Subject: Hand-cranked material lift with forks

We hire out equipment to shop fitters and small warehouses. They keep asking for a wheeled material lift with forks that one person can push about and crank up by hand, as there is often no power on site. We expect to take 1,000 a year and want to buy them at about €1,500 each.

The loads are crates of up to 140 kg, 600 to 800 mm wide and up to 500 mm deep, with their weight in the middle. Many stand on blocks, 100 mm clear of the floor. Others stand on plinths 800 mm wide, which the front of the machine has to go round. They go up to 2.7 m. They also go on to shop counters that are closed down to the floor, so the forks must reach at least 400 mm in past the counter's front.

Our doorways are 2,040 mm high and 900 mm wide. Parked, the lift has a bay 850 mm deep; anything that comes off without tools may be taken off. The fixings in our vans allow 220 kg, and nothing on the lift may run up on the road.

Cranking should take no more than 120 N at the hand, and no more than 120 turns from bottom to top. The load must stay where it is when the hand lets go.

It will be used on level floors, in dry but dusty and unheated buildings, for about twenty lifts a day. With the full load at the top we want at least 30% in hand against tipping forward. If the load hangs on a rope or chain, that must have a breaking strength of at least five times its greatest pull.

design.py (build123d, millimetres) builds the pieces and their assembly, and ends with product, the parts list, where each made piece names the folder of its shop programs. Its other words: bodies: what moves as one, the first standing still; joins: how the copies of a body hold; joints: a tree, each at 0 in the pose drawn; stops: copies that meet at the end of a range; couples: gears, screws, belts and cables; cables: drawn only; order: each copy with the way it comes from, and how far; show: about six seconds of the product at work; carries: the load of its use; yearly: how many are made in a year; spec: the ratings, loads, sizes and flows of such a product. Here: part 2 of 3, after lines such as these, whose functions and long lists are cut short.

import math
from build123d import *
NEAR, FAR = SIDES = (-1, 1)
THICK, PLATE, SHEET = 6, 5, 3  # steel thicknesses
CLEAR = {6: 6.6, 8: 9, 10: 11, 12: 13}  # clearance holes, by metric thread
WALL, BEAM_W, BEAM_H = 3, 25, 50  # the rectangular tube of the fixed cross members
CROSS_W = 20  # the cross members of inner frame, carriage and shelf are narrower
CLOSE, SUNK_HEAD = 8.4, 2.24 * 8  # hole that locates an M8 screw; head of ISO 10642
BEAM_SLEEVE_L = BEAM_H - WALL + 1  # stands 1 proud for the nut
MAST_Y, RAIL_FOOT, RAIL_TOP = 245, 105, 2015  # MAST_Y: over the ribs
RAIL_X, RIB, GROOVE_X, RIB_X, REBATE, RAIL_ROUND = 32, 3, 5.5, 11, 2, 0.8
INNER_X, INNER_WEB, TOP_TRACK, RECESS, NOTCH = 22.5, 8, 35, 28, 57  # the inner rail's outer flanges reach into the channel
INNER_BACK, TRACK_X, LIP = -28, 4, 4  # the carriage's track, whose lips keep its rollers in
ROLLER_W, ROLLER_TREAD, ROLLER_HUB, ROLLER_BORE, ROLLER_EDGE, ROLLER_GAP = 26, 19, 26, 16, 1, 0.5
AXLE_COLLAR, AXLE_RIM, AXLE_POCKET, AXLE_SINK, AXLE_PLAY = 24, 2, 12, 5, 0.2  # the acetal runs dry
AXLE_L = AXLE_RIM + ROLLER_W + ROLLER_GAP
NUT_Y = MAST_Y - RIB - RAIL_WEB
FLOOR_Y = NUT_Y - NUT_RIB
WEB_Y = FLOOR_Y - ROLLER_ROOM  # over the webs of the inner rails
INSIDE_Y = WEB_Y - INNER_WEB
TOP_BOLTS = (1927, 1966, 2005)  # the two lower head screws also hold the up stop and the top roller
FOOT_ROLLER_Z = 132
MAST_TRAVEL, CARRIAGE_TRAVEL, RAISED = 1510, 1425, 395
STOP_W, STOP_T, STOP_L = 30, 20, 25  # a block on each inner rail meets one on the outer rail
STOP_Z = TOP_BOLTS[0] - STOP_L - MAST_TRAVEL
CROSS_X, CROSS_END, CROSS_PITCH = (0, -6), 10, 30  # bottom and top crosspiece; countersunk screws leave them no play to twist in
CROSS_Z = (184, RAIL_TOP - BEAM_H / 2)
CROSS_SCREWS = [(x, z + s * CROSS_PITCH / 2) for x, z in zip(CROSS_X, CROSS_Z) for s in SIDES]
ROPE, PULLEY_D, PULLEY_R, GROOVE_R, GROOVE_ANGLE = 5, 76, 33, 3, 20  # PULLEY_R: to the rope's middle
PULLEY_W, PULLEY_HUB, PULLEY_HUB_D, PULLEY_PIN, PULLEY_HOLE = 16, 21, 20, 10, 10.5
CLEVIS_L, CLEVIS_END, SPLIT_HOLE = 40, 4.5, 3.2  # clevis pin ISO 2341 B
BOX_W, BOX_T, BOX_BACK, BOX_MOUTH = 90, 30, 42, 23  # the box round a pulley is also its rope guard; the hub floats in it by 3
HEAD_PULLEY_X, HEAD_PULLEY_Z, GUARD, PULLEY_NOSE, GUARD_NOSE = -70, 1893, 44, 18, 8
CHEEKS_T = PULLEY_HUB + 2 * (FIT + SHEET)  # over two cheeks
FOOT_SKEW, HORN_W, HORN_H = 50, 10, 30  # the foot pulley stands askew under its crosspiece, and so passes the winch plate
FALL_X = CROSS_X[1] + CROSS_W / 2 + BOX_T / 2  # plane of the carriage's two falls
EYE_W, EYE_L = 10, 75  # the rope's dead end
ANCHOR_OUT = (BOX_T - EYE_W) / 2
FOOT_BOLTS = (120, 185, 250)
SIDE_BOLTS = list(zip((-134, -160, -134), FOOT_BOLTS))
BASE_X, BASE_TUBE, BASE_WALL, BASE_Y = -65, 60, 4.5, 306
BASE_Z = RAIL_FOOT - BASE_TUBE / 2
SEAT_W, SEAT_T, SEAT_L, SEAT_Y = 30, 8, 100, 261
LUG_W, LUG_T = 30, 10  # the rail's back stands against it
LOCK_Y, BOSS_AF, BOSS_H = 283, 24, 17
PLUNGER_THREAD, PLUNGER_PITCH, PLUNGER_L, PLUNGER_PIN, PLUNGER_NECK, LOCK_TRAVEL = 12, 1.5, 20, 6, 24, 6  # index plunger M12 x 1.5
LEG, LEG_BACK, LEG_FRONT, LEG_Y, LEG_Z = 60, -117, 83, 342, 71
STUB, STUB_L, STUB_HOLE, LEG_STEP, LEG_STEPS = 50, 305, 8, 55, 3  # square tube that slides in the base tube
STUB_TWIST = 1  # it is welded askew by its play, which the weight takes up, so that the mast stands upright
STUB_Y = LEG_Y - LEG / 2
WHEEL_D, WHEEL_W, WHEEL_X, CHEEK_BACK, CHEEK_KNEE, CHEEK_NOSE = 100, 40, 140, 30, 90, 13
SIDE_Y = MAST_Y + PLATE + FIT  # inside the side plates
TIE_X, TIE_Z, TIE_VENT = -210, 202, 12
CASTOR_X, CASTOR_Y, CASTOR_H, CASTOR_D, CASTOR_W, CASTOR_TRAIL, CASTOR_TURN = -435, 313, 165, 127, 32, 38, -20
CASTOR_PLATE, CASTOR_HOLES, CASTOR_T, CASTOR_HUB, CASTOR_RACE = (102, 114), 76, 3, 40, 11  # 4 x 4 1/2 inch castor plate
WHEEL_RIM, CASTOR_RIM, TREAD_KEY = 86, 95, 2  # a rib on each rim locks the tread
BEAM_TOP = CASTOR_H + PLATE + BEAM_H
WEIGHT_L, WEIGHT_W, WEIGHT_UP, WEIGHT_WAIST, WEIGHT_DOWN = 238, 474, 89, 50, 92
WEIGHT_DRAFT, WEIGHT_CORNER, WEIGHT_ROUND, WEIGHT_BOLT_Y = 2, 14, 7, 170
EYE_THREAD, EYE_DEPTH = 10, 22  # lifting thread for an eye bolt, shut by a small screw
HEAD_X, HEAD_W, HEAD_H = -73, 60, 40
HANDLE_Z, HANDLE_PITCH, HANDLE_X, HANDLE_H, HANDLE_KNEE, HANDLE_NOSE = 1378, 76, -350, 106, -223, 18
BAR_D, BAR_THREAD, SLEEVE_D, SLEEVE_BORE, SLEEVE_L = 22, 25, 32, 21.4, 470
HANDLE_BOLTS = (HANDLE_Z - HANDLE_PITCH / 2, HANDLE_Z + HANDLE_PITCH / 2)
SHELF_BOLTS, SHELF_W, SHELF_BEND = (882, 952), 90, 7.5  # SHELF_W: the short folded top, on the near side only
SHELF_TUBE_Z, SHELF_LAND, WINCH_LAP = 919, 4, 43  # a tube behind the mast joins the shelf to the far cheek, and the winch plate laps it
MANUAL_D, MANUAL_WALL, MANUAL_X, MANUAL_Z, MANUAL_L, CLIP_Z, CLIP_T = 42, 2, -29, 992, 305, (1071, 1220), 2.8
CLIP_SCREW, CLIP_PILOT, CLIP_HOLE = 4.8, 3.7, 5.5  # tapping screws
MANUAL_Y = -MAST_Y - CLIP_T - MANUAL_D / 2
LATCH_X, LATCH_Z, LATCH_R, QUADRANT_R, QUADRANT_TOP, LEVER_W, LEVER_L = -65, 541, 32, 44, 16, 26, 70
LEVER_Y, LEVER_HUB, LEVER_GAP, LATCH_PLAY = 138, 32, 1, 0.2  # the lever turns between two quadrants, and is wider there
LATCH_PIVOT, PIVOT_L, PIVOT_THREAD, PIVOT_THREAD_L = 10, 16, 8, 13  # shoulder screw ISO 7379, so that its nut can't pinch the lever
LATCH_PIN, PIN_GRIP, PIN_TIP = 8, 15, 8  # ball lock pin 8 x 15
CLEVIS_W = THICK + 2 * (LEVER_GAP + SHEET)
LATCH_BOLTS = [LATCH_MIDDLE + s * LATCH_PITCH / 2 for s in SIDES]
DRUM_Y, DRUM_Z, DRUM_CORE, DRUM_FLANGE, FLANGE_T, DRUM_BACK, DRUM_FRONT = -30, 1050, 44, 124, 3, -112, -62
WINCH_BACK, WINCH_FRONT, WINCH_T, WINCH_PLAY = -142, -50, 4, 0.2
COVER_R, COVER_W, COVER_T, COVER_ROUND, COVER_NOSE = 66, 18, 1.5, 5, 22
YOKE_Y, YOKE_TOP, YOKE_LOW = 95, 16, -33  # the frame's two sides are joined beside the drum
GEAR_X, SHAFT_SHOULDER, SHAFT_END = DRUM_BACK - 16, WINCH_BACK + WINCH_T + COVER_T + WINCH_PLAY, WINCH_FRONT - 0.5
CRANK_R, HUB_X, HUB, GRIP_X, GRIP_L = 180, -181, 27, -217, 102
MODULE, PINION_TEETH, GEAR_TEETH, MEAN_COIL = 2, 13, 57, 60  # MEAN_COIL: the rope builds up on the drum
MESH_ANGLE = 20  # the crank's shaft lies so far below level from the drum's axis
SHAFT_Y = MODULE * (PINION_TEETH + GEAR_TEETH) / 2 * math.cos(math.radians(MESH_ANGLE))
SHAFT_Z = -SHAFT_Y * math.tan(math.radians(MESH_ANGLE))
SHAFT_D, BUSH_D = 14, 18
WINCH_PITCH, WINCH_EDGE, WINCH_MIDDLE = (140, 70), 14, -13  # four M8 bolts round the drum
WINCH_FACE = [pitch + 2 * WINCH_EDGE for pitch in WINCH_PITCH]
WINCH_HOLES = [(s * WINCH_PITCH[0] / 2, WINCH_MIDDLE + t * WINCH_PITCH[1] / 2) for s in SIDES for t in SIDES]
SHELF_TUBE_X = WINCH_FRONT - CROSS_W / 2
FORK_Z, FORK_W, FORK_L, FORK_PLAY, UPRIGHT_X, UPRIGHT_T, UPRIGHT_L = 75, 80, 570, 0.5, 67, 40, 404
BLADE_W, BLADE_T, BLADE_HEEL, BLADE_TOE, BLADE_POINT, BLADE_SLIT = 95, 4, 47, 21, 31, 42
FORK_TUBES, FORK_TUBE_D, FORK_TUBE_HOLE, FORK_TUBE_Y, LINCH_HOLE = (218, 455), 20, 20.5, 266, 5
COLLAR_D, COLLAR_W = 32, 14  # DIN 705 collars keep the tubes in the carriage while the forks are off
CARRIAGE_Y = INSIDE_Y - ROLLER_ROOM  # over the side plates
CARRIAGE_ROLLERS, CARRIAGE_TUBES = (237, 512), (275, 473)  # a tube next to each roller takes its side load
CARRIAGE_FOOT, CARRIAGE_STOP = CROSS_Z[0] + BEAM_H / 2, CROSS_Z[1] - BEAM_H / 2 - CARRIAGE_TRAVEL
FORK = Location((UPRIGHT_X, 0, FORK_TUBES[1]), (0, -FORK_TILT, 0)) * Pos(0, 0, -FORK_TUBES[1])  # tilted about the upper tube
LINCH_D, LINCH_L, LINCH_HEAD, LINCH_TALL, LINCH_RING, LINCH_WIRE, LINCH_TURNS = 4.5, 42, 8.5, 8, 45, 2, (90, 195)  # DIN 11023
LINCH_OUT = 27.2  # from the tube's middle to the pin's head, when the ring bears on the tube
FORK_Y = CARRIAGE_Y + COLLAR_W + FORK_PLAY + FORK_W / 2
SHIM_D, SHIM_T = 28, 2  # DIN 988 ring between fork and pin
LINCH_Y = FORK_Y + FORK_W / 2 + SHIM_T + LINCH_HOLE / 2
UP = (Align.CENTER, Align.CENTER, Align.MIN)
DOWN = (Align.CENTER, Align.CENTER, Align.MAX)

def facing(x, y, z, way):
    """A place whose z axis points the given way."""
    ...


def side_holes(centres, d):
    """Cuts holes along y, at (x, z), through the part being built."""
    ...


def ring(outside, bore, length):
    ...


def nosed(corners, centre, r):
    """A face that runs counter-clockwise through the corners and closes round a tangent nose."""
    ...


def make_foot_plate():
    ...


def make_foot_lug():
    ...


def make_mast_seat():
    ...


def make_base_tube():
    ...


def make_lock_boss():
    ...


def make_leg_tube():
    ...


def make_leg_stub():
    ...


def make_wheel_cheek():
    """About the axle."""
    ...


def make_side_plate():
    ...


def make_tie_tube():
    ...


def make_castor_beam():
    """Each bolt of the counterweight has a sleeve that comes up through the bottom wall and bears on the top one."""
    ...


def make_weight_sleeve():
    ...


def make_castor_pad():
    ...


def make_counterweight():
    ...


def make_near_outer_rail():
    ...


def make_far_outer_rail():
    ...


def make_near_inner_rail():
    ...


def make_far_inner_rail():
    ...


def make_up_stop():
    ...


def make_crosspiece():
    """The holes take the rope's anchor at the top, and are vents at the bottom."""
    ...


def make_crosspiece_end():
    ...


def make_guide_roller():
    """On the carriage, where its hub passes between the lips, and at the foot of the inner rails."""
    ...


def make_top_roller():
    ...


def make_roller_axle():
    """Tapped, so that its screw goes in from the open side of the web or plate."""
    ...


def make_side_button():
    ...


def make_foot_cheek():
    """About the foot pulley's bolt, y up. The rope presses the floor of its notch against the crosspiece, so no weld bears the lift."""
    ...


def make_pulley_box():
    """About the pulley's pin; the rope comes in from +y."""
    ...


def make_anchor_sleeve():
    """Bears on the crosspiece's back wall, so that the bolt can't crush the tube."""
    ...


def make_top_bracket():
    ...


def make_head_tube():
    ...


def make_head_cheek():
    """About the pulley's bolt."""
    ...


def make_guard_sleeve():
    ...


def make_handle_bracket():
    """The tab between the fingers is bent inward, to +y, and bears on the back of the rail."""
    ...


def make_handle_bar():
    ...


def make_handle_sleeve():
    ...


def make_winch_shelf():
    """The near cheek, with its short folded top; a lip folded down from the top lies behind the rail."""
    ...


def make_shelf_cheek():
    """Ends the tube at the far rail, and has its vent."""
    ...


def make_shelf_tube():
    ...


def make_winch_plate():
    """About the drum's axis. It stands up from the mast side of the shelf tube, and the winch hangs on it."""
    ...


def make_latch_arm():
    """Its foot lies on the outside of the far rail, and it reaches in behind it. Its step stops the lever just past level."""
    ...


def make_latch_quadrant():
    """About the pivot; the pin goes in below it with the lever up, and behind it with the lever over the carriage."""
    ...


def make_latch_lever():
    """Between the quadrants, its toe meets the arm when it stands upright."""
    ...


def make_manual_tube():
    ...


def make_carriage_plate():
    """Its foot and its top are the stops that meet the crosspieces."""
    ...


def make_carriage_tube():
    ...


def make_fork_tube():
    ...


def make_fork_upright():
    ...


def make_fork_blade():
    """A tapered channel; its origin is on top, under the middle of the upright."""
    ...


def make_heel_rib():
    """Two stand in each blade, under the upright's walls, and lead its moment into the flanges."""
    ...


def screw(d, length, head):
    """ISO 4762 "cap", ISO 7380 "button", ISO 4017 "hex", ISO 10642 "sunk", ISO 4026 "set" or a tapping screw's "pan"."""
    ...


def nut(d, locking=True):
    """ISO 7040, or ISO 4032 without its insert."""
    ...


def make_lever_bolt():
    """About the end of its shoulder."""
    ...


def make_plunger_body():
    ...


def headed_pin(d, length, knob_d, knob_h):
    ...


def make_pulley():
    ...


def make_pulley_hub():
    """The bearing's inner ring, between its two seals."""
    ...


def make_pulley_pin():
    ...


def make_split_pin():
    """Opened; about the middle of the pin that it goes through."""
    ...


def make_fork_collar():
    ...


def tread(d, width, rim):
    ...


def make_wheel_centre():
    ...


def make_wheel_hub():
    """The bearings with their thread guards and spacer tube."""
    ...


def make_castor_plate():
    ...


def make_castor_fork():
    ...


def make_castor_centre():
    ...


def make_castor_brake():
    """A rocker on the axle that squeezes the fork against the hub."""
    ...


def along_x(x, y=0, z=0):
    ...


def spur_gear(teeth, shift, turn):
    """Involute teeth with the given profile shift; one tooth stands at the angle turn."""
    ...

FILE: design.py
def make_winch_frame():
    """A U that lies on its side: the mast side is bolted on, and the other side carries the cover."""
    back, front, root = WINCH_BACK + WINCH_T / 2, WINCH_FRONT - WINCH_T / 2, YOKE_Y - 2 * WINCH_T
    with BuildPart() as frame:
        with BuildSketch(Plane.XY.offset(YOKE_LOW)):
            with BuildLine():
                FilletPolyline((back, SHAFT_Y), (back, YOKE_Y), (front, YOKE_Y), (front, SHAFT_Y), radius=1.5 * WINCH_T)
            trace(line_width=WINCH_T)
        extrude(amount=YOKE_TOP - YOKE_LOW, dir=(0, 0, 1))
        with BuildSketch(Plane.YZ.offset(front)):
            with Locations((0, WINCH_MIDDLE)):
                RectangleRounded(*WINCH_FACE, 10)
            with Locations(*WINCH_HOLES):
                Circle(CLEAR[8] / 2, mode=Mode.SUBTRACT)
        with BuildSketch(Plane.YZ.offset(back)) as gear_side:
            Polygon((root, YOKE_LOW), (root, YOKE_TOP), (-20, YOKE_TOP), (-20, -58), (SHAFT_Y, -58), align=None)
            fillet(gear_side.vertices().filter_by_position(Axis.X, -20, SHAFT_Y + 1), 10)
        extrude(amount=WINCH_T / 2, both=True)
        for x, d in ((back, BUSH_D + 0.1), (front, SHAFT_D + 0.2)):
            with Locations(along_x(x), along_x(x, SHAFT_Y, SHAFT_Z)):
                Cylinder(d / 2, WINCH_T, mode=Mode.SUBTRACT)
        with Locations(along_x(WINCH_BACK, SHAFT_Y - 30, -50)):  # the pawl's pivot
            Cylinder(3, 10, align=DOWN)
    return frame.part


def make_winch_cover():
    """A pressed pan over gear and pinion."""
    back, shaft = WINCH_BACK + WINCH_T, math.hypot(SHAFT_Y, SHAFT_Z)
    wrap = math.degrees(math.acos((COVER_R - COVER_NOSE) / shaft))
    with BuildPart() as cover:
        for inset, mode in ((0, Mode.ADD), (COVER_T, Mode.SUBTRACT)):
            with BuildPart(mode=mode) as pan:
                with BuildSketch(Plane.YZ.offset(back + inset)):
                    with BuildLine():
                        gear = CenterArc((0, 0), COVER_R - inset, wrap - MESH_ANGLE, 360 - 2 * wrap)
                        nose = CenterArc((SHAFT_Y, SHAFT_Z), COVER_NOSE - inset, -wrap - MESH_ANGLE, 2 * wrap)
                        Line(gear @ 1, nose @ 0)
                        Line(nose @ 1, gear @ 0)
                    make_face()
                extrude(amount=COVER_W - inset)
                fillet(pan.edges().group_by(Axis.X)[0], COVER_ROUND - inset)
        with Locations(along_x(back), along_x(back, SHAFT_Y, SHAFT_Z)):
            Hole(8)
    return cover.part


def make_winch_drum():
    with BuildPart() as drum:
        with Locations(along_x(WINCH_BACK - 12)):
            Cylinder(SHAFT_D / 2, SHAFT_END - WINCH_BACK + 12, align=UP)
        with BuildSketch(Plane.YZ.offset(GEAR_X)):
            add(spur_gear(GEAR_TEETH, -0.3, -MESH_ANGLE))
        extrude(amount=10)
        with Locations(along_x(SHAFT_SHOULDER)):
            Cylinder(DRUM_CORE / 2, WINCH_FRONT - WINCH_T - WINCH_PLAY - SHAFT_SHOULDER, align=UP)
        with Locations(along_x(DRUM_BACK - FLANGE_T), along_x(DRUM_FRONT)):
            Cylinder(DRUM_FLANGE / 2, FLANGE_T, align=UP)
        with Locations(along_x(DRUM_FRONT + FLANGE_T, 0, 38)):
            Box(14, 22, 4, align=UP)  # clamp on the rope's end
    return drum.part


def make_winch_crank():
    """Pinion shaft, brake hub and crank arm, about the shaft."""
    arm = 9
    with BuildPart() as crank:
        with Locations(along_x(HUB_X)):
            Box(HUB, HUB, HUB + 6)
            Cylinder(HUB / 2, WINCH_BACK - HUB_X - WINCH_PLAY, align=UP)
            Cylinder(SHAFT_D / 2, SHAFT_END - HUB_X, align=UP)
        with Locations(along_x(SHAFT_SHOULDER)):
            Cylinder(10, GEAR_X - SHAFT_SHOULDER, align=UP)
        with BuildSketch(Plane.YZ.offset(GEAR_X)):
            add(spur_gear(PINION_TEETH, 0.3, -MESH_ANGLE))
        extrude(amount=10)
        with Locations((HUB_X, 0, HUB / 2)):  # the pin that frees the arm for storage
            Cylinder(6, 15, align=UP)
        with Locations((HUB_X, 0, HUB / 2 + 15)):
            Cylinder(8, 7, align=UP)
        with BuildSketch(Plane.XZ):
            with BuildLine():
                FilletPolyline((HUB_X, 0), (HUB_X, -30), (GRIP_X + arm / 2, 24 - CRANK_R), (GRIP_X + arm / 2, -CRANK_R - 11), radius=20)
            trace(line_width=arm)
        extrude(amount=10, both=True)
        with Locations(along_x(GRIP_X + arm + 3, 0, -CRANK_R)):
            Cylinder(7, 3, align=DOWN)
            Cylinder(5, GRIP_L + arm, align=DOWN)
    return crank.part


def make_winch_grip():
    with BuildPart() as grip:
        Cylinder(11.5, GRIP_L, align=DOWN)
        fillet(grip.edges().filter_by(GeomType.CIRCLE), 2)
        with Locations(*[(0, 0, -k * GRIP_L / 5) for k in range(1, 5)]):  # finger grooves
            Torus(22.5, 12, mode=Mode.SUBTRACT)
        Cylinder(5.1, GRIP_L - 2, align=DOWN, mode=Mode.SUBTRACT)
    return grip.part


def make_rope_coil():
    """The turns that lie on the drum."""
    with BuildPart() as coil:
        with BuildSketch(Plane.XZ):
            with Locations(((DRUM_CORE + ROPE) / 2, (DRUM_FRONT - DRUM_BACK) / 2)):
                with GridLocations(0, ROPE - 0.1, 1, 10):
                    Circle(ROPE / 2)
        revolve(axis=Axis.Z)
    return coil.part


def make_rope_eye():
    """Swaged eye terminal; the rope leaves along +y."""
    with BuildPart() as eye:
        with BuildSketch():
            add(nosed([(5, EYE_L / 2), (-5, EYE_L / 2)], (0, 0), 13))
        extrude(amount=EYE_W)
        with Locations(Location((0, EYE_L / 2, EYE_W / 2), (-90, 0, 0))):
            Cylinder(EYE_W / 2 - 0.1, EYE_L / 2, align=UP)
        Hole(PULLEY_HOLE / 2)
    return eye.part


def make_linch_pin():
    with BuildPart() as pin:
        Cylinder(LINCH_HEAD / 2, LINCH_TALL, align=UP)
        fillet(pin.edges().group_by(Axis.Z)[-1], 2)
        Cylinder(LINCH_D / 2, LINCH_L, align=DOWN)
        chamfer(pin.edges().group_by(Axis.Z)[0], 1)
        with Locations(along_x(0, 0, LINCH_TALL / 2)):
            Hole(LINCH_WIRE / 2 + 0.15)
    return pin.part


def make_linch_ring():
    """Closed: it lies round the tube and against the pin."""
    r, out = (LINCH_RING - LINCH_WIRE) / 2, (LINCH_HEAD + LINCH_WIRE) / 2
    down = math.sqrt(r * r - out * out)
    lean = math.degrees(math.asin((LINCH_D + LINCH_WIRE + 0.1) / 2 / (down + r)))
    with BuildPart() as loop:
        with BuildLine(Plane.XZ) as path:
            Line((0.5, 0), (out, 0))
            ThreePointArc((out, 0), (0, -down - r), (-out, 0))
            Line((-out, 0), (-0.5, 0))
            fillet([v for v in path.vertices() if abs(v.X) > 1], 1.5 * LINCH_WIRE)
        with BuildSketch(Plane((0.5, 0, 0), z_dir=(1, 0, 0))):
            Circle(LINCH_WIRE / 2)
        sweep(path=path.wires()[0])
    return Pos(0, 0, LINCH_TALL / 2) * Rot(lean, 0, 0) * loop.part


def make_tube_clip():
    """About the tube; its leg lies on the rail's ribs."""
    with BuildPart() as clip:
        with BuildSketch():
            Circle(MANUAL_D / 2 + CLIP_T)
            with Locations((0, MANUAL_D / 2 + CLIP_T)):
                Rectangle(RIB_X - MANUAL_X, 2, align=(Align.MIN, Align.MAX))
            Circle(MANUAL_D / 2, mode=Mode.SUBTRACT)
        extrude(amount=8, both=True)
        side_holes([(-MANUAL_X, 0)], CLIP_HOLE)
    return clip.part


def make_tube_cap():
    with BuildPart() as cap:
        with Locations((0, 0, 2)):
            Cylinder(MANUAL_D / 2 + 1.5, 12, align=DOWN)
        fillet(cap.edges().group_by(Axis.Z)[-1], 1.2)
        Cylinder(MANUAL_D / 2 - 0.5, 10, align=DOWN, mode=Mode.SUBTRACT)  # stretches over the tube
    return cap.part


# ---------------------------------------------------------------- places
def outward(x, y, z, side):
    return facing(x, side * y, z, (0, side, 0))


def inward(x, y, z, side):
    return facing(x, side * y, z, (0, -side, 0))

# Pulleys in the rope's order: head, inner foot, inner top, carriage. z is along the bolt, y toward the rope.
SKEW = Vector(1, 0, 0).rotate(Axis.Z, -FOOT_SKEW)
PULLEYS = [Plane((HEAD_PULLEY_X, 0, HEAD_PULLEY_Z), (-1, 0, 0), (0, -1, 0)),
           Plane((CROSS_X[0], PULLEY_R * SKEW.Y, CROSS_Z[0] - BEAM_H / 2 - BOX_BACK), SKEW, SKEW.cross(Vector(0, 0, 1))),
           Plane((FALL_X, -2 * PULLEY_R, CROSS_Z[1] - BOX_BACK), (0, -1, 0), (1, 0, 0)),
           Plane((FALL_X, 0, CARRIAGE_TUBES[0] + BOX_BACK + RAISED), (0, 1, 0), (1, 0, 0))]
CHEEKED, BOXED = [at.location for at in PULLEYS[:2]], [at.location for at in PULLEYS[2:]]
GUARDS = [CHEEKED[0] * Pos(GUARD, 0), CHEEKED[1] * Pos(0, -GUARD)]
ANCHOR = Plane((CROSS_X[1] + CROSS_W / 2, PULLEY_R, CROSS_Z[1]), (0, -1, 0), (1, 0, 0))

# Roller axles: top of the outer rails, foot of the inner rails, carriage
AXLES = ([inward(0, FLOOR_Y, TOP_BOLTS[1], s) for s in SIDES] + [outward(0, WEB_Y, FOOT_ROLLER_Z, s) for s in SIDES]
         + [outward(TRACK_X, CARRIAGE_Y, z + RAISED, s) for s in SIDES for z in CARRIAGE_ROLLERS])
# Nuts in the rails' grooves: those of the head first, those of the hold-down last
RAIL_NUTS = ([inward(0, NUT_Y, z, s) for z in (TOP_BOLTS[2], *FOOT_BOLTS, *SHELF_BOLTS, *HANDLE_BOLTS) for s in SIDES]
             + [inward(0, NUT_Y, z, FAR) for z in LATCH_BOLTS])
CASTORS = [Location((CASTOR_X, s * CASTOR_Y, CASTOR_H)) for s in SIDES]
SWIVELS = [place * Rot(0, 0, CASTOR_TURN) for place in CASTORS]
CASTOR_AXLES = [place * Pos(-CASTOR_TRAIL, 0, CASTOR_D / 2 - CASTOR_H) for place in SWIVELS]
CASTOR_BOLTS = [place * hole for place in CASTORS for hole in GridLocations(CASTOR_HOLES, CASTOR_HOLES, 2, 2).local_locations]
WHEELS = [outward(WHEEL_X, LEG_Y, WHEEL_D / 2, s) for s in SIDES]
LOCKS = [Location((BASE_X, s * LOCK_Y, RAIL_FOOT + BOSS_H)) for s in SIDES]
PIVOT = inward(LATCH_X, LEVER_Y - CLEVIS_W / 2, LATCH_Z, FAR)
SHOULDER = PIVOT * Pos(0, 0, -CLEVIS_W)
WINCH = Location((0, DRUM_Y, DRUM_Z))
CRANK = WINCH * Pos(0, SHAFT_Y, SHAFT_Z)
GRIP = CRANK * along_x(GRIP_X - 0.2, 0, -CRANK_R)
LIFTED = Pos(0, 0, RAISED) * FORK
FORKS = [LIFTED * Pos(0, s * FORK_Y, FORK_Z) for s in SIDES]
TUBE_PLACES = [LIFTED * Location((0, 0, z), (0, turn, 0)) for z, turn in zip(FORK_TUBES, LINCH_TURNS)]
COLLARS = [LIFTED * Location((0, s * CARRIAGE_Y, z), (-90 * s, 0, 0)) for z in FORK_TUBES for s in SIDES]
LINCHES = [place * Pos(0, s * LINCH_Y, LINCH_OUT) * Rot(0, 0, 90 - 90 * s) for place in TUBE_PLACES for s in SIDES]
FLIP = Rot(180, 0, 0)

if __name__ == "__main__":
    foot_plate, boss, leg_tube, stub, cheek = make_foot_plate(), make_lock_boss(), make_leg_tube(), make_leg_stub(), make_wheel_cheek()
    side_plate, pad, up_stop, crosspiece, cross_end = make_side_plate(), make_castor_pad(), make_up_stop(), make_crosspiece(), make_crosspiece_end()
    lug, seat = make_foot_lug(), make_mast_seat()
    guide, top_roller, axle, button = make_guide_roller(), make_top_roller(), make_roller_axle(), make_side_button()
    pulley, pulley_hub, box, pulley_pin, split_pin = make_pulley(), make_pulley_hub(), make_pulley_box(), make_pulley_pin(), make_split_pin()
    foot_cheek, guard_sleeve, bush = make_foot_cheek(), make_guard_sleeve(), ring(BUSH_D, SHAFT_D + 0.1, WINCH_T)
    top_bracket, head_cheek, handle_bracket = make_top_bracket(), make_head_cheek(), make_handle_bracket()
    carriage_plate, carriage_tube, fork_tube, upright, blade = make_carriage_plate(), make_carriage_tube(), make_fork_tube(), make_fork_upright(), make_fork_blade()
    wheel_tread, wheel_centre, wheel_hub = tread(WHEEL_D, WHEEL_W, WHEEL_RIM), make_wheel_centre(), make_wheel_hub()
    castor_plate, castor_fork, castor_brake = make_castor_plate(), make_castor_fork(), make_castor_brake()
    castor_tread, castor_centre = tread(CASTOR_D, CASTOR_W, CASTOR_RIM), make_castor_centre()
    lock_body, lock_pin = make_plunger_body(), headed_pin(PLUNGER_PIN, PLUNGER_NECK + PLUNGER_L + LOCK_TRAVEL, 16, 13)
    linch_pin, linch_ring, collar, quadrant, heel_rib = make_linch_pin(), make_linch_ring(), make_fork_collar(), make_latch_quadrant(), make_heel_rib()
    weight_sleeve, shim, clip, cap = make_weight_sleeve(), ring(SHIM_D, FORK_TUBE_D + 0.1, SHIM_T), make_tube_clip(), make_tube_cap()
    rail_screw, side_screw, head_screw = [screw(8, length, "cap") for length in (20, 25, 40)]
    clip_screw, guard_screw = screw(CLIP_SCREW, 13, "pan"), screw(6, 40, "cap")
    axle_screw, castor_screw, sunk_screw, collar_screw = screw(8, 25, "button"), screw(8, 20, "button"), screw(8, 20, "sunk"), screw(6, 8, "set")
    pulley_bolt, bar_bolt, wheel_bolt, weight_bolt = screw(10, 45, "hex"), screw(10, 25, "hex"), screw(12, 90, "hex"), screw(12, 160, "hex")
    winch_bolt, washer10, washer = screw(8, 20, "hex"), ring(20, 10.5, 2), ring(24, 13, 2.5)
    rail_nut, nut6, nut8, nut10, nut12 = nut(8, locking=False), *[nut(d) for d in CLEAR]
    plate_y, weight_top = MAST_Y + PLATE, BEAM_TOP + WEIGHT_UP
    assembly = Compound(children=[
        *[Pos(0, s * (plate_y - PLATE / 2)) * foot_plate for s in SIDES],  # Foot plate
        *[Pos(-RAIL_X - LUG_T / 2, s * (MAST_Y - LUG_W / 2), RAIL_FOOT) * lug for s in SIDES],  # Foot lug
        *[Pos(BASE_X + (BASE_TUBE + SEAT_W) / 2, s * (SEAT_Y - SEAT_L / 2), RAIL_FOOT) * seat for s in SIDES],  # Mast seat
        Pos(BASE_X, 0, BASE_Z) * make_base_tube(),  # Base tube
        *[Pos(BASE_X, s * LOCK_Y, RAIL_FOOT) * boss for s in SIDES],  # Lock boss
        *[place * lock_body for place in LOCKS],  # Leg lock body
        *[place * Pos(0, 0, PLUNGER_NECK) * lock_pin for place in LOCKS],  # Leg lock pin
        *[Pos((LEG_BACK + LEG_FRONT) / 2, s * LEG_Y, LEG_Z) * leg_tube for s in SIDES],  # Leg tube
        *[Location((BASE_X, s * (STUB_Y - STUB_L / 2), BASE_Z), (0, -STUB_TWIST, 90 - 90 * s)) * stub for s in SIDES],  # Leg stub
        *[Pos(WHEEL_X, s * LEG_Y + t * (LEG + PLATE) / 2, WHEEL_D / 2) * cheek for s in SIDES for t in SIDES],  # Wheel cheek
        *[place * wheel_tread for place in WHEELS],  # Wheel tread
        *[place * wheel_centre for place in WHEELS],  # Wheel centre
        *[place * wheel_hub for place in WHEELS],  # Wheel hub
        *[place * Pos(0, 0, LEG / 2 + PLATE) * wheel_bolt for place in WHEELS],  # Wheel bolt
        *[place * FLIP * Pos(0, 0, LEG / 2 + PLATE) * nut12 for place in WHEELS],  # Wheel nut
        *[Pos(0, s * (SIDE_Y + PLATE / 2)) * side_plate for s in SIDES],  # Side plate
        Pos(TIE_X, 0, TIE_Z) * make_tie_tube(),  # Tie tube
        Pos(CASTOR_X, 0, BEAM_TOP - BEAM_H / 2) * make_castor_beam(),  # Castor beam
        *[place * pad for place in CASTORS],  # Castor pad
        *[outward(x, SIDE_Y + PLATE, z, s) * side_screw for s in SIDES for x, z in SIDE_BOLTS],  # Side screw
        *[inward(x, MAST_Y, z, s) * nut8 for s in SIDES for x, z in SIDE_BOLTS],  # Side nut
        *[place * castor_plate for place in CASTORS],  # Castor plate
        *[place * castor_fork for place in SWIVELS],  # Castor fork
        *[place * Rot(90, 0, 0) * castor_tread for place in CASTOR_AXLES],  # Castor tread
        *[place * Rot(90, 0, 0) * castor_centre for place in CASTOR_AXLES],  # Castor centre
        *[place * Pos(0, CASTOR_HUB / 2 + CASTOR_T + 0.1) * castor_brake for place in CASTOR_AXLES],  # Castor brake
        *[place * Pos(0, 0, PLATE) * castor_screw for place in CASTOR_BOLTS],  # Castor screw
        *[place * FLIP * Pos(0, 0, CASTOR_T) * nut8 for place in CASTOR_BOLTS],  # Castor nut
        Pos(CASTOR_X, 0, BEAM_TOP) * make_counterweight(),  # Counterweight
        *[Pos(CASTOR_X, s * WEIGHT_BOLT_Y, weight_top) * washer for s in SIDES],  # Weight washer
        *[Pos(CASTOR_X, s * WEIGHT_BOLT_Y, weight_top + 2.5) * weight_bolt for s in SIDES],  # Weight bolt
        *[Pos(CASTOR_X, s * WEIGHT_BOLT_Y, BEAM_TOP - WALL) * FLIP * weight_sleeve for s in SIDES],  # Weight sleeve
        *[Pos(CASTOR_X, s * WEIGHT_BOLT_Y, BEAM_TOP - WALL - BEAM_SLEEVE_L) * FLIP * nut12 for s in SIDES],  # Weight nut
        Pos(CASTOR_X, 0, weight_top) * screw(EYE_THREAD, 16, "button"),  # Lifting thread plug
        Pos(0, -MAST_Y) * make_near_outer_rail(),  # Near outer rail
        Pos(0, MAST_Y) * make_far_outer_rail(),  # Far outer rail
        *[outward(0, plate_y, z, s) * rail_screw for s in SIDES for z in FOOT_BOLTS],  # Foot screw
        *[place * rail_nut for place in RAIL_NUTS],  # Rail nut
        Pos(0, -WEB_Y) * make_near_inner_rail(),  # Near inner rail
        Pos(0, WEB_Y) * make_far_inner_rail(),  # Far inner rail
        *[Pos(0, s * y, z) * up_stop for y, z in ((FLOOR_Y - STOP_T / 2, TOP_BOLTS[0]), (WEB_Y + STOP_T / 2, STOP_Z)) for s in SIDES],  # Up stop
        *[inward(0, INSIDE_Y, STOP_Z, s) * sunk_screw for s in SIDES],  # Stop screw
        *[Pos(x, 0, z) * crosspiece for x, z in zip(CROSS_X, CROSS_Z)],  # Crosspiece
        *[Pos(x, s * (INSIDE_Y - CROSS_END / 2), z) * cross_end for x, z in zip(CROSS_X, CROSS_Z) for s in SIDES],  # Crosspiece end
        *[outward(x, WEB_Y, z, s) * sunk_screw for s in SIDES for x, z in CROSS_SCREWS],  # Crosspiece screw
        *[place * axle for place in AXLES],  # Roller axle
        *[place * Pos(0, 0, AXLE_L) * button for place in AXLES],  # Side button
        *[place * Pos(0, 0, AXLE_RIM + ROLLER_GAP / 2) * top_roller for place in AXLES[:2]],  # Top roller
        *[place * Pos(0, 0, AXLE_RIM + ROLLER_GAP / 2) * guide for place in AXLES[2:]],  # Guide roller
        *[place * FLIP * Pos(0, 0, grip) * axle_screw for place, grip in zip(AXLES[2:], 2 * [INNER_WEB] + 4 * [PLATE])],  # Roller screw
        *[at.location * pulley for at in PULLEYS],  # Pulley
        *[at.location * pulley_hub for at in PULLEYS],  # Pulley hub
        *[CHEEKED[1] * Rot(0, turn, 0) * Pos(0, 0, CHEEKS_T / 2 - SHEET) * foot_cheek for turn in (0, 180)],  # Foot cheek
        *[place * Pos(0, 0, CHEEKS_T / 2) * pulley_bolt for place in CHEEKED],  # Pulley bolt
        *[place * FLIP * Pos(0, 0, CHEEKS_T / 2) * nut10 for place in CHEEKED],  # Pulley nut
        *[place * Pos(0, 0, -PULLEY_HUB / 2) * guard_sleeve for place in GUARDS],  # Guard sleeve
        *[place * Pos(0, 0, CHEEKS_T / 2) * guard_screw for place in GUARDS],  # Guard screw
        *[place * FLIP * Pos(0, 0, CHEEKS_T / 2) * nut6 for place in GUARDS],  # Guard nut
        *[place * box for place in BOXED],  # Pulley box
        *[place * Pos(0, 0, BOX_T / 2) * pulley_pin for place in BOXED],  # Pulley pin
        *[place * FLIP * Pos(0, 0, BOX_T / 2) * washer10 for place in BOXED],  # Pin washer
        *[place * along_x(0, 0, BOX_T / 2 + CLEVIS_END - CLEVIS_L) * split_pin for place in BOXED],  # Split pin
        ANCHOR.location * Pos(0, 0, WALL - CROSS_W) * make_anchor_sleeve(),  # Anchor sleeve
        ANCHOR.location * Pos(0, 0, ANCHOR_OUT) * make_rope_eye(),  # Rope eye
        ANCHOR.location * Pos(0, 0, ANCHOR_OUT + EYE_W) * screw(10, 55, "hex"),  # Anchor bolt
        ANCHOR.location * FLIP * Pos(0, 0, CROSS_W) * nut10,  # Anchor nut
        *[Pos(0, s * (plate_y - PLATE / 2)) * top_bracket for s in SIDES],  # Top bracket
        Pos(HEAD_X, 0, RAIL_TOP - HEAD_H / 2) * make_head_tube(),  # Head tube
        *[Pos(HEAD_PULLEY_X, s * (CHEEKS_T - SHEET) / 2, HEAD_PULLEY_Z) * head_cheek for s in SIDES],  # Head cheek
        *[outward(0, plate_y, TOP_BOLTS[2], s) * rail_screw for s in SIDES],  # Head screw
        *[outward(0, plate_y, z, s) * head_screw for z in TOP_BOLTS[:2] for s in SIDES],  # Long head screw
        *[Location((0, s * MAST_Y, HANDLE_Z), (90 + 90 * s, 0, 0)) * handle_bracket for s in SIDES],  # Handle bracket
        Location((HANDLE_X, 0, HANDLE_Z), (90, 0, 0)) * make_handle_bar(),  # Handle bar
        Location((HANDLE_X, SLEEVE_L / 2, HANDLE_Z), (90, 0, 0)) * make_handle_sleeve(),  # Handle sleeve
        *[outward(HANDLE_X, plate_y, HANDLE_Z, s) * bar_bolt for s in SIDES],  # Bar bolt
        *[outward(0, plate_y, z, s) * rail_screw for s in SIDES for z in HANDLE_BOLTS],  # Handle screw
        Pos() * make_winch_shelf(),  # Winch shelf
        Pos(0, plate_y - PLATE / 2) * make_shelf_cheek(),  # Shelf cheek
        Pos(SHELF_TUBE_X, 0, SHELF_TUBE_Z) * make_shelf_tube(),  # Shelf tube
        WINCH * Location((WINCH_FRONT + THICK / 2, 0, 0), (0, 0, 90)) * make_winch_plate(),  # Winch plate
        *[outward(0, plate_y, z, s) * rail_screw for s in SIDES for z in SHELF_BOLTS],  # Shelf screw
        WINCH * make_winch_frame(),  # Winch frame
        WINCH * make_winch_cover(),  # Winch cover
        *[WINCH * along_x(WINCH_BACK, y, z) * bush for y, z in ((SHAFT_Y, SHAFT_Z), (0, 0))],  # Winch bush
        WINCH * make_winch_drum(),  # Winch drum

        CRANK * make_winch_crank(),  # Winch crank
        GRIP * make_winch_grip(),  # Winch grip
        WINCH * along_x(DRUM_BACK) * make_rope_coil(),  # Rope coil

        *[WINCH * along_x(WINCH_FRONT - WINCH_T, y, z) * FLIP * winch_bolt for y, z in WINCH_HOLES],  # Winch bolt
        *[WINCH * along_x(WINCH_FRONT + THICK, y, z) * nut8 for y, z in WINCH_HOLES],  # Winch nut
        Pos() * make_latch_arm(),  # Latch arm
        *[Pos(LATCH_X, LEVER_Y + s * (CLEVIS_W - SHEET) / 2, LATCH_Z) * quadrant for s in SIDES],  # Latch quadrant
        *[outward(0, MAST_Y + THICK, z, FAR) * rail_screw for z in LATCH_BOLTS],  # Latch screw
        Pos(LATCH_X, LEVER_Y, LATCH_Z) * make_latch_lever(),  # Latch lever
        PIVOT * washer10,  # Lever shim
        SHOULDER * make_lever_bolt(),  # Lever bolt
        SHOULDER * FLIP * ring(16, CLOSE, 1.6),  # Lever washer
        SHOULDER * FLIP * Pos(0, 0, 1.6) * nut8,  # Lever nut
        Pos(0, 0, -LATCH_R) * PIVOT * headed_pin(LATCH_PIN, PIN_GRIP + PIN_TIP, 14, 20),  # Lever pin
        Pos(MANUAL_X, MANUAL_Y, MANUAL_Z) * make_manual_tube(),  # Manual tube
        Pos(MANUAL_X, MANUAL_Y, MANUAL_Z + MANUAL_L) * cap,  # Top cap
        Pos(MANUAL_X, MANUAL_Y, MANUAL_Z) * FLIP * cap,  # Bottom cap
        *[Pos(MANUAL_X, MANUAL_Y, z) * clip for z in CLIP_Z],  # Tube clip
        *[outward(0, MAST_Y + 2, z, NEAR) * clip_screw for z in CLIP_Z],  # Clip screw
        *[Pos(0, s * (CARRIAGE_Y - PLATE / 2), RAISED) * carriage_plate for s in SIDES],  # Carriage plate
        *[Pos(CROSS_X[1], 0, z + RAISED) * carriage_tube for z in CARRIAGE_TUBES],  # Carriage tube
        *[place * fork_tube for place in TUBE_PLACES],  # Fork tube
        *[place * collar for place in COLLARS],  # Fork collar
        *[place * along_x(FORK_TUBE_D / 2 + 8, 0, COLLAR_W / 2) * collar_screw for place in COLLARS],  # Collar screw
        *[place * upright for place in FORKS],  # Fork upright
        *[place * blade for place in FORKS],  # Fork blade
        *[place * Location((t * (UPRIGHT_T - PLATE) / 2, 0, -BLADE_T), (0, 0, 90)) * heel_rib for place in FORKS for t in SIDES],  # Heel rib
        *[LIFTED * outward(0, FORK_Y + FORK_W / 2, z, s) * shim for z in FORK_TUBES for s in SIDES],  # Fork washer
        *[place * linch_pin for place in LINCHES],  # Linch pin
        *[place * linch_ring for place in LINCHES],  # Linch ring
    ])


# ---------------------------------------------------------------- product
STEEL, FRAME_STEEL, ALUMINIUM = "mild steel S235", "structural steel S355", "aluminium 6061-T6"
BLUE, ZINC = "#0a7cc6 paint", "zinc steel"
WINCH_NAME = "side-mounting hand winch 350 kg, load brake, ratio 4.4, reversible crank"
CASTOR_NAME = "swivel castor with side brake, 127 x 32 PU, plate 102 x 114, holes 76 x 76, 165 high, 200 kg"
WHEEL_NAME = "polyurethane wheel 100 x 40, bore 12, ball-bearing, aluminium centre, thread guards, 250 kg"
PULLEY_NAME = "rope sheave 76 x 16 for 5 mm rope, glass-filled nylon, sealed bearing, hub 21 long, bore 10, 800 kg"
LOCK_NAME = "index plunger M12x1.5, pin 6, travel 6, steel knob"
LINCH_NAME, ROPE_NAME = "linch pin 4.5 x 42, shaft up to 25, DIN 11023", "wire rope 5 mm 7x19 galvanised, grade 2160, min. 19.4 kN, 9 m"
RATED_LOAD, LOAD_CENTRE = 1560, 300  # 159 kg, 300 from the uprights
X, Y, Z = (1, 0, 0), (0, 1, 0), (0, 0, 1)


def made(material, finish, *names):
    return {name: {"folder": name.lower().replace(" ", "_").replace("-", "_"), "material": material, "finish": finish} for name in names}


def unit(bought, material, finish, grams, **more):
    return {"bought": bought, "material": material, "finish": finish, "grams": grams, **more}


def copies(name, *numbers):
    return [f"{name}-{n}" for n in numbers]


def numbered(n, *names):
    return [f"{name}-{n}" for name in names]


def hinge(name, on, place, **more):
    """A hinge about a place's z axis that moves the body of the same name."""
    at = Plane(place)
    return {"name": name, "type": "hinge", "on": on, "moves": name, "at": at.origin, "axis": at.z_dir, **more}


def slide(name, on, at, axis, travel, **more):
    return {"name": name, "type": "slide", "on": on, "moves": name, "at": at, "axis": axis, "range": travel, **more}


def put(names, way=None, travel=60, **more):
    return {"put": names, **({"from": way, "travel": travel} if way else {}), **more}


def group(name, steps, way=None, travel=60):
    return [{"group": name, "steps": steps}, put([f"@{name}"], way, travel)]


def across(side):
    return (0, side, 0)


def each(names, way, travel=60):
    return [put([name], way, travel) for name in names]


def from_sides(name, per_side=1, travel=60, way=1):
    """Copies that go in along y, the near ones first."""
    return [put(copies(name, *range(k * per_side + 1, (k + 1) * per_side + 1)), across(way * s), travel) for k, s in enumerate(SIDES)]


def roller_steps(n):
    """Axle, roller and button at place n of AXLES; the top ones are put together first, and lowered into the inner rail."""
    way, axle, rest = Plane(AXLES[n - 1]).z_dir, [f"Roller axle-{n}"], [ROLLER_COPIES[n - 1], f"Side button-{n}"]
    if n < 3:
        return [*group(f"top roller {n}", [put(axle), *each(rest, way, 40)], Z, 80), put([f"Long head screw-{n + 2}"], -way)]
    return [put(axle, way), put([f"Roller screw-{n - 2}"], -way, 40), *each(rest, way)]


def pulley_steps(n):
    """The first two pulleys are bolted between cheeks, the others pinned in boxes."""
    at = PULLEYS[n - 1]
    sheave = put(numbered(n, "Pulley", "Pulley hub"), at.x_dir if n < 3 else at.y_dir, 90 if n < 3 else 70)
    if n < 3:
        return [sheave, put([f"Guard sleeve-{n}"], at.x_dir), put(numbered(n, "Pulley bolt", "Guard screw"), at.z_dir), put(numbered(n, "Pulley nut", "Guard nut"), -at.z_dir, 25)]
    return [sheave, put([f"Pulley pin-{n - 2}"], at.z_dir), put([f"Pin washer-{n - 2}"], -at.z_dir, 15), put([f"Split pin-{n - 2}"], in_place="opened")]


def crosspiece_steps(n, holder, way):
    return [put([f"Crosspiece-{n}"]), *[put([f"Crosspiece end-{2 * n - 1 + k}"], across(s)) for k, s in enumerate(SIDES)], put(holder, way), *pulley_steps(n + 1)]


def leg_steps(n):
    s = SIDES[n - 1]
    return group(f"leg {n}", [put([f"Leg tube-{n}"]), put([f"Leg stub-{n}"], across(-s)), put([f"Wheel cheek-{2 * n - 1}"], across(-1)),
                              put([f"Wheel cheek-{2 * n}"], across(1)), put(numbered(n, "Wheel centre", "Wheel tread", "Wheel hub"), X, 120),
                              put([f"Wheel bolt-{n}"], across(s), 100), put([f"Wheel nut-{n}"], across(-s), 30)], across(s), STUB_L + 10)


def rope_over(body, n, enters):
    """The rope's half turn on pulley n; it comes in on the pulley's +x or -x side."""
    at = PULLEYS[n - 1]
    side, back = at.x_dir * enters, -at.y_dir
    return [[body, at.origin + side * PULLEY_R, back], [body, at.origin + back * PULLEY_R, -side], [body, at.origin - side * PULLEY_R, -back]]


AXLE_PIECES = ("Roller axle", "Side button")
ROLLER_BODIES = ["frame"] * 2 + ["mast"] * 2 + ["carriage"] * 4
ROLLER_COPIES = copies("Top roller", 1, 2) + copies("Guide roller", *range(1, 7))
BRAKE = ["Winch crank-1", "Winch frame-1"]  # between them lie the winch's own friction discs, ratchet and pawl
WINCH_RATIO, ROPE_PER_DEGREE = GEAR_TEETH / PINION_TEETH, math.pi * MEAN_COIL / 360
# The carriage hangs in two falls and climbs the mast first; then the mast rises on one, at twice the rate and twice the hand's force
STAGES = {"carriage": (ROPE_PER_DEGREE / 2, [-RAISED, CARRIAGE_TRAVEL - RAISED]), "mast": (ROPE_PER_DEGREE, [0, MAST_TRAVEL])}
CRANK_RANGE = {stage: [mm * WINCH_RATIO / rate for mm in ends] for stage, (rate, ends) in STAGES.items()}
WELDS = {  # MIG, in fixtures, before coating
    "Base tube-1": [c for n in (1, 2) for c in numbered(n, "Foot plate", "Foot lug", "Lock boss", "Mast seat")],
    **{f"Foot plate-{n}": numbered(n, "Foot lug", "Mast seat") for n in (1, 2)},
    **{f"Leg tube-{n}": [f"Leg stub-{n}"] + copies("Wheel cheek", 2 * n - 1, 2 * n) for n in (1, 2)},
    **{f"Side plate-{n}": ["Tie tube-1", "Castor beam-1", f"Castor pad-{n}"] for n in (1, 2)},
    "Castor beam-1": copies("Castor pad", 1, 2),
    "Crosspiece-1": copies("Crosspiece end", 1, 2) + copies("Foot cheek", 1, 2),
    "Crosspiece-2": copies("Crosspiece end", 3, 4) + ["Pulley box-1"],
    "Head tube-1": copies("Top bracket", 1, 2) + copies("Head cheek", 1, 2),
    "Shelf tube-1": numbered(1, "Winch shelf", "Shelf cheek", "Winch plate"),
    "Carriage tube-1": copies("Carriage plate", 1, 2) + ["Pulley box-2"],
    "Carriage tube-2": copies("Carriage plate", 1, 2),
    **{f"Fork blade-{n}": [f"Fork upright-{n}"] + copies("Heel rib", 2 * n - 1, 2 * n) for n in (1, 2)},
    "Latch arm-1": copies("Latch quadrant", 1, 2),
}

product = {
    "name": "Counterweighted hand-winch material lift",
    "yearly": 1000,
    "pieces": {
        **made(FRAME_STEEL, BLUE, "Foot plate", "Foot lug", "Mast seat", "Base tube", "Lock boss", "Leg tube", "Leg stub", "Wheel cheek", "Side plate",
               "Tie tube", "Castor beam", "Castor pad", "Top bracket", "Head tube", "Head cheek", "Winch shelf", "Shelf cheek", "Shelf tube", "Winch plate",
               "Carriage plate", "Carriage tube", "Fork upright", "Fork blade", "Heel rib", "Latch arm", "Latch quadrant", "Latch lever"),
        **made(STEEL, BLUE, "Handle bracket"),
        **made(FRAME_STEEL, "#a9adb2 paint", "Crosspiece", "Crosspiece end", "Foot cheek", "Pulley box"),
        **made(FRAME_STEEL, ZINC, "Up stop", "Fork tube", "Anchor sleeve", "Guard sleeve", "Weight sleeve"),
        **made("free-cutting steel 11SMnPb30", ZINC, "Roller axle"),
        **made(ALUMINIUM, "aluminium", "Near outer rail", "Far outer rail", "Near inner rail", "Far inner rail", "Handle bar"),
        **made("cast iron", "#a4a7ad paint", "Counterweight"),
        **made("acetal (POM)", "white plastic", "Guide roller", "Top roller", "Side button"),
        **made("rubber EPDM", "black rubber", "Handle sleeve"),
        **made("PVC", "white plastic", "Manual tube"),
        "Winch frame": unit(WINCH_NAME, STEEL, ZINC, 950), "Winch cover": unit(WINCH_NAME, STEEL, ZINC, 280),
        "Winch drum": unit(WINCH_NAME, STEEL, ZINC, 1400), "Winch crank": unit(WINCH_NAME, STEEL, ZINC, 850),
        "Winch grip": unit(WINCH_NAME, "PP", "black plastic", 30), "Winch bush": unit(WINCH_NAME, "sintered bronze", "bronze", 2),
        "Pulley": unit(PULLEY_NAME, "PA6-GF30", "black plastic", 95), "Pulley hub": unit(PULLEY_NAME, "bearing steel", ZINC, 45),
        "Pulley pin": unit("clevis pin ISO2341 B 10 x 40, 3.2 mm cross hole, zinc-plated", "free-cutting steel", ZINC, 32),
        "Split pin": unit("split pin 3.2 x 20, ISO 1234", STEEL, ZINC, 0.7),
        "Rope coil": unit(ROPE_NAME, "steel wire rope", "steel", 160),  # one rope with the cables; its turns grow to three layers at full height
        "Rope eye": unit("swaged eye terminal for 5 mm rope, hole 10.5", STEEL, ZINC, 40),
        "Castor plate": unit(CASTOR_NAME, STEEL, ZINC, 340), "Castor fork": unit(CASTOR_NAME, STEEL, ZINC, 450),
        "Castor brake": unit(CASTOR_NAME, STEEL, ZINC, 60), "Castor centre": unit(CASTOR_NAME, "PA6", "black plastic", 180),
        "Castor tread": unit(CASTOR_NAME, "polyurethane", "#e03c4c plastic", 200),
        "Wheel tread": unit(WHEEL_NAME, "polyurethane", "#e6b030 plastic", 100), "Wheel centre": unit(WHEEL_NAME, "aluminium A380", "aluminium", 320),
        "Wheel hub": unit(WHEEL_NAME, "bearing steel", ZINC, 130),
        "Leg lock body": unit(LOCK_NAME, STEEL, ZINC, 25, threads=[{"male": True, "d": PLUNGER_THREAD, "pitch": PLUNGER_PITCH, "from": [0, 0, 0], "to": [0, 0, -PLUNGER_L]}]),
        "Leg lock pin": unit(LOCK_NAME, "steel C45", ZINC, 30),
        "Lever pin": unit("ball lock pin 8 x 15, button head, stainless, 28 kN double shear", "stainless steel 304", "stainless steel", 28),
        "Lever bolt": unit("shoulder screw 10 x 16, M8, ISO 7379, 12.9", "alloy steel 12.9", ZINC, 25,
                           threads=[{"male": True, "d": PIVOT_THREAD, "pitch": 1.25, "from": [0, 0, -1.5], "to": [0, 0, -PIVOT_THREAD_L]}]),
        "Fork collar": unit("shaft collar DIN 705 A 20 x 32 x 14, M6", STEEL, ZINC, 52,
                            threads=[{"male": False, "d": 6, "pitch": 1, "from": [COLLAR_D / 2, 0, COLLAR_W / 2], "to": [FORK_TUBE_D / 2, 0, COLLAR_W / 2]}]),
        "Fork washer": unit("shim ring DIN 988 20 x 28 x 2", STEEL, ZINC, 4.7),
        "Linch pin": unit(LINCH_NAME, STEEL, ZINC, 7), "Linch ring": unit(LINCH_NAME, "spring steel", ZINC, 4, flexible=True),
        "Tube clip": unit("P-clip 42 mm, band 15 wide, rubber-lined steel, hole 5.5", STEEL, "black rubber", 26),
        "Top cap": unit("soft cap over tube dia. 42", "TPE", "#d8303a plastic", 7),
        "Bottom cap": unit("soft cap over tube dia. 42", "TPE", "#c4c2ce plastic", 7),
        "Lifting thread plug": {"bought": "ISO7380 M10x16", "finish": "brass"},
        **{name: {"bought": size, "finish": ZINC} for size, names in {  # screws are class 10.9; those without a lock nut get threadlocker
            "ISO4762 M8x20": ["Foot screw", "Head screw", "Handle screw", "Shelf screw", "Latch screw"], "ISO4762 M8x25": ["Side screw"], "ISO4032 M8": ["Rail nut"],
            "ISO4762 M8x40": ["Long head screw"], "ISO10642 M8x20": ["Crosspiece screw", "Stop screw"], "ISO7380 M8x20": ["Castor screw"], "ISO7380 M8x25": ["Roller screw"],
            "TAPPING 4.8x13": ["Clip screw"], "ISO4762 M6x40": ["Guard screw"], "ISO4026 M6x8": ["Collar screw"],
            "ISO4017 M8x20": ["Winch bolt"], "ISO7089 M8": ["Lever washer"], "ISO7089 M10": ["Lever shim", "Pin washer"],
            "ISO4017 M10x25": ["Bar bolt"], "ISO4017 M10x45": ["Pulley bolt"], "ISO4017 M10x55": ["Anchor bolt"],
            "ISO4017 M12x90": ["Wheel bolt"], "ISO4017 M12x160": ["Weight bolt"], "ISO7089 M12": ["Weight washer"],
            "ISO7040 M6": ["Guard nut"], "ISO7040 M8": ["Side nut", "Castor nut", "Winch nut", "Lever nut"],
            "ISO7040 M10": ["Pulley nut", "Anchor nut"], "ISO7040 M12": ["Wheel nut", "Weight nut"]}.items() for name in names},
    },
    "bodies": {
        "frame": ["Base tube-1"],
        "mast": [*numbered(1, "Near inner rail", "Far inner rail", "Rope eye", "Anchor sleeve", "Anchor bolt", "Anchor nut", "Pulley box", "Pulley pin", "Pin washer", "Split pin"),
                 *numbered(2, "Pulley bolt", "Pulley nut", "Guard sleeve", "Guard screw", "Guard nut"), *copies("Pulley hub", 2, 3),
                 *copies("Crosspiece end", 1, 2, 3, 4), *copies("Crosspiece screw", *range(1, 9)),
                 *[c for n in (1, 2) for c in numbered(n, "Crosspiece", "Foot cheek", "Stop screw", "Roller screw") + numbered(n + 2, "Up stop", *AXLE_PIECES)]],
        "carriage": [*[c for n in (1, 2) for c in numbered(n, "Carriage plate", "Carriage tube", "Fork tube", "Fork upright", "Fork blade")],
                     *[c for n in (1, 2, 3, 4) for c in numbered(n, "Heel rib", "Fork collar", "Collar screw", "Fork washer", "Linch pin", "Linch ring")
                       + [f"Roller screw-{n + 2}"] + numbered(n + 4, *AXLE_PIECES)],
                     *numbered(2, "Pulley box", "Pulley pin", "Pin washer", "Split pin"), "Pulley hub-4"],
        "crank bush": ["Winch bush-1"], "crank": ["Winch crank-1"], "grip": ["Winch grip-1"],
        "drum bush": ["Winch bush-2"], "drum": ["Winch drum-1", "Rope coil-1"],
        "hold-down": ["Latch lever-1"], "hold-down pin": ["Lever pin-1"],
        **{f"roller {n}": [copy] for n, copy in enumerate(ROLLER_COPIES, 1)},
        **{f"pulley {n}": [f"Pulley-{n}"] for n in (1, 2, 3, 4)},
        **{f"leg {n}": numbered(n, "Leg tube", "Leg stub", "Wheel hub", "Wheel bolt", "Wheel nut") + copies("Wheel cheek", 2 * n - 1, 2 * n) for n in (1, 2)},
        **{f"{body} {n}": numbered(n, *names) for n in (1, 2) for body, names in {
            "leg pin": ["Leg lock pin"], "front wheel": ["Wheel tread", "Wheel centre"], "swivel": ["Castor fork"],
            "castor wheel": ["Castor tread", "Castor centre"], "castor brake": ["Castor brake"]}.items()},
    },
    "joins": [*[[first, second, "weld"] for first, others in WELDS.items() for second in others],
              *[[f"Side button-{n}", f"Roller axle-{n}", "press"] for n in range(1, 9)],
              *[[f"Linch ring-{n}", f"Fork tube-{(n + 1) // 2}", "snap"] for n in (1, 2, 3, 4)],
              ["Rope coil-1", "Winch drum-1", "linked"], ["Handle sleeve-1", "Handle bar-1", "press"],
              *[[clip, "Manual tube-1", "clamp"] for clip in copies("Tube clip", 1, 2)],
              *[[cap, "Manual tube-1", "press"] for cap in numbered(1, "Top cap", "Bottom cap")]],
    "joints": [
        hinge("crank for carriage", "frame", CRANK * Rot(0, 90, 0), moves="crank bush", range=CRANK_RANGE["carriage"], holds_by=BRAKE),
        hinge("crank for mast", "crank bush", CRANK * Rot(0, 90, 0), moves="crank", range=CRANK_RANGE["mast"], holds_by=BRAKE,
              after={"crank for carriage": CRANK_RANGE["carriage"][1]}),
        hinge("drum for carriage", "frame", WINCH * along_x(0), moves="drum bush"),
        hinge("drum for mast", "drum bush", WINCH * along_x(0), moves="drum"),
        hinge("grip", "crank", GRIP),
        slide("mast", "frame", (0, 0, RAIL_FOOT), Z, STAGES["mast"][1]),
        slide("carriage", "mast", (TRACK_X, 0, CARRIAGE_FOOT + RAISED), Z, STAGES["carriage"][1]),
        *[hinge(f"roller {n}", body, place) for n, (body, place) in enumerate(zip(ROLLER_BODIES, AXLES), 1)],
        *[hinge(f"pulley {n}", body, at.location) for n, (body, at) in enumerate(zip(("frame", "mast", "mast", "carriage"), PULLEYS), 1)],
        hinge("hold-down", "frame", outward(LATCH_X, LEVER_Y, LATCH_Z, FAR), range=[0, 90], after={"hold-down pin": PIN_GRIP + PIN_TIP},
              holds_by=["Lever pin-1", "Latch lever-1"]),  # the pin goes back in at either end
        slide("hold-down pin", "frame", PIVOT.position - (0, 0, LATCH_R), across(NEAR), [0, PIN_GRIP + PIN_TIP], comes_out=True),
        *[joint for n, s in enumerate(SIDES, 1) for joint in (
            slide(f"leg pin {n}", "frame", LOCKS[n - 1].position, Z, [0, LOCK_TRAVEL]),  # the plunger's own spring returns it
            slide(f"leg {n}", "frame", (BASE_X, s * BASE_Y, BASE_Z), across(s), [0, LEG_STEPS * LEG_STEP], after={f"leg pin {n}": LOCK_TRAVEL},
                  holds_by=numbered(n, "Leg lock pin", "Leg stub"), comes_out=True),  # the range ends at the last hole; past it the leg pulls out
            hinge(f"front wheel {n}", f"leg {n}", outward(WHEEL_X, s * LEG_Y, WHEEL_D / 2, FAR)),
            hinge(f"swivel {n}", "frame", CASTORS[n - 1]),
            hinge(f"castor wheel {n}", f"swivel {n}", CASTOR_AXLES[n - 1] * Rot(-90, 0, 0)),
            hinge(f"castor brake {n}", f"swivel {n}", CASTOR_AXLES[n - 1] * Rot(-90, 0, 0), range=[0, 20], holds_by=numbered(n, "Castor brake", "Castor fork")))],
    ],
    "stops": [{"joint": "carriage", "at": -RAISED, "between": ["Carriage plate-1", "Crosspiece-1"]},
              {"joint": "carriage", "at": CARRIAGE_TRAVEL - RAISED, "between": ["Carriage plate-1", "Crosspiece-2"]},
              {"joint": "mast", "at": 0, "between": ["Near inner rail-1", "Mast seat-1"]},
              {"joint": "mast", "at": MAST_TRAVEL, "between": ["Up stop-3", "Up stop-1"]}],
    "couples": [couple for stage, (rate, _) in STAGES.items() for couple in (
        {"follows": f"drum for {stage}", "drive": f"crank for {stage}", "ratio": -1 / WINCH_RATIO, "between": ["Winch drum-1", "Winch crank-1"]},
        {"follows": stage, "drive": f"drum for {stage}", "ratio": -rate, "cable": True})],

    "cables": [{"d": ROPE, "finish": "steel", "through": [
        ["drum bush", (DRUM_FRONT - 2 * ROPE, DRUM_Y, DRUM_Z), X], ["drum", (DRUM_FRONT - ROPE, DRUM_Y, DRUM_Z), X],
        ["frame", (DRUM_FRONT - ROPE / 2, DRUM_Y + (DRUM_CORE + ROPE) / 2, DRUM_Z), Z],
        *rope_over("frame", 1, 1), *rope_over("mast", 2, -1), *rope_over("mast", 3, 1), *rope_over("carriage", 4, -1)[:2]]},
        {"d": ROPE, "finish": "steel", "through": [*rope_over("carriage", 4, -1)[1:], ["mast", ANCHOR.from_local_coords((0, EYE_L, ANCHOR_OUT + EYE_W / 2)), Z]]}],
    "order": [
        put(["Base tube-1"]), put(copies("Mast seat", 1, 2), X),
        *each(copies("Lock boss", 1, 2) + copies("Foot plate", 1, 2) + copies("Foot lug", 1, 2), Z, 180),

        *each(numbered(1, "Near outer rail", "Far outer rail"), X), *from_sides("Foot screw", 3),
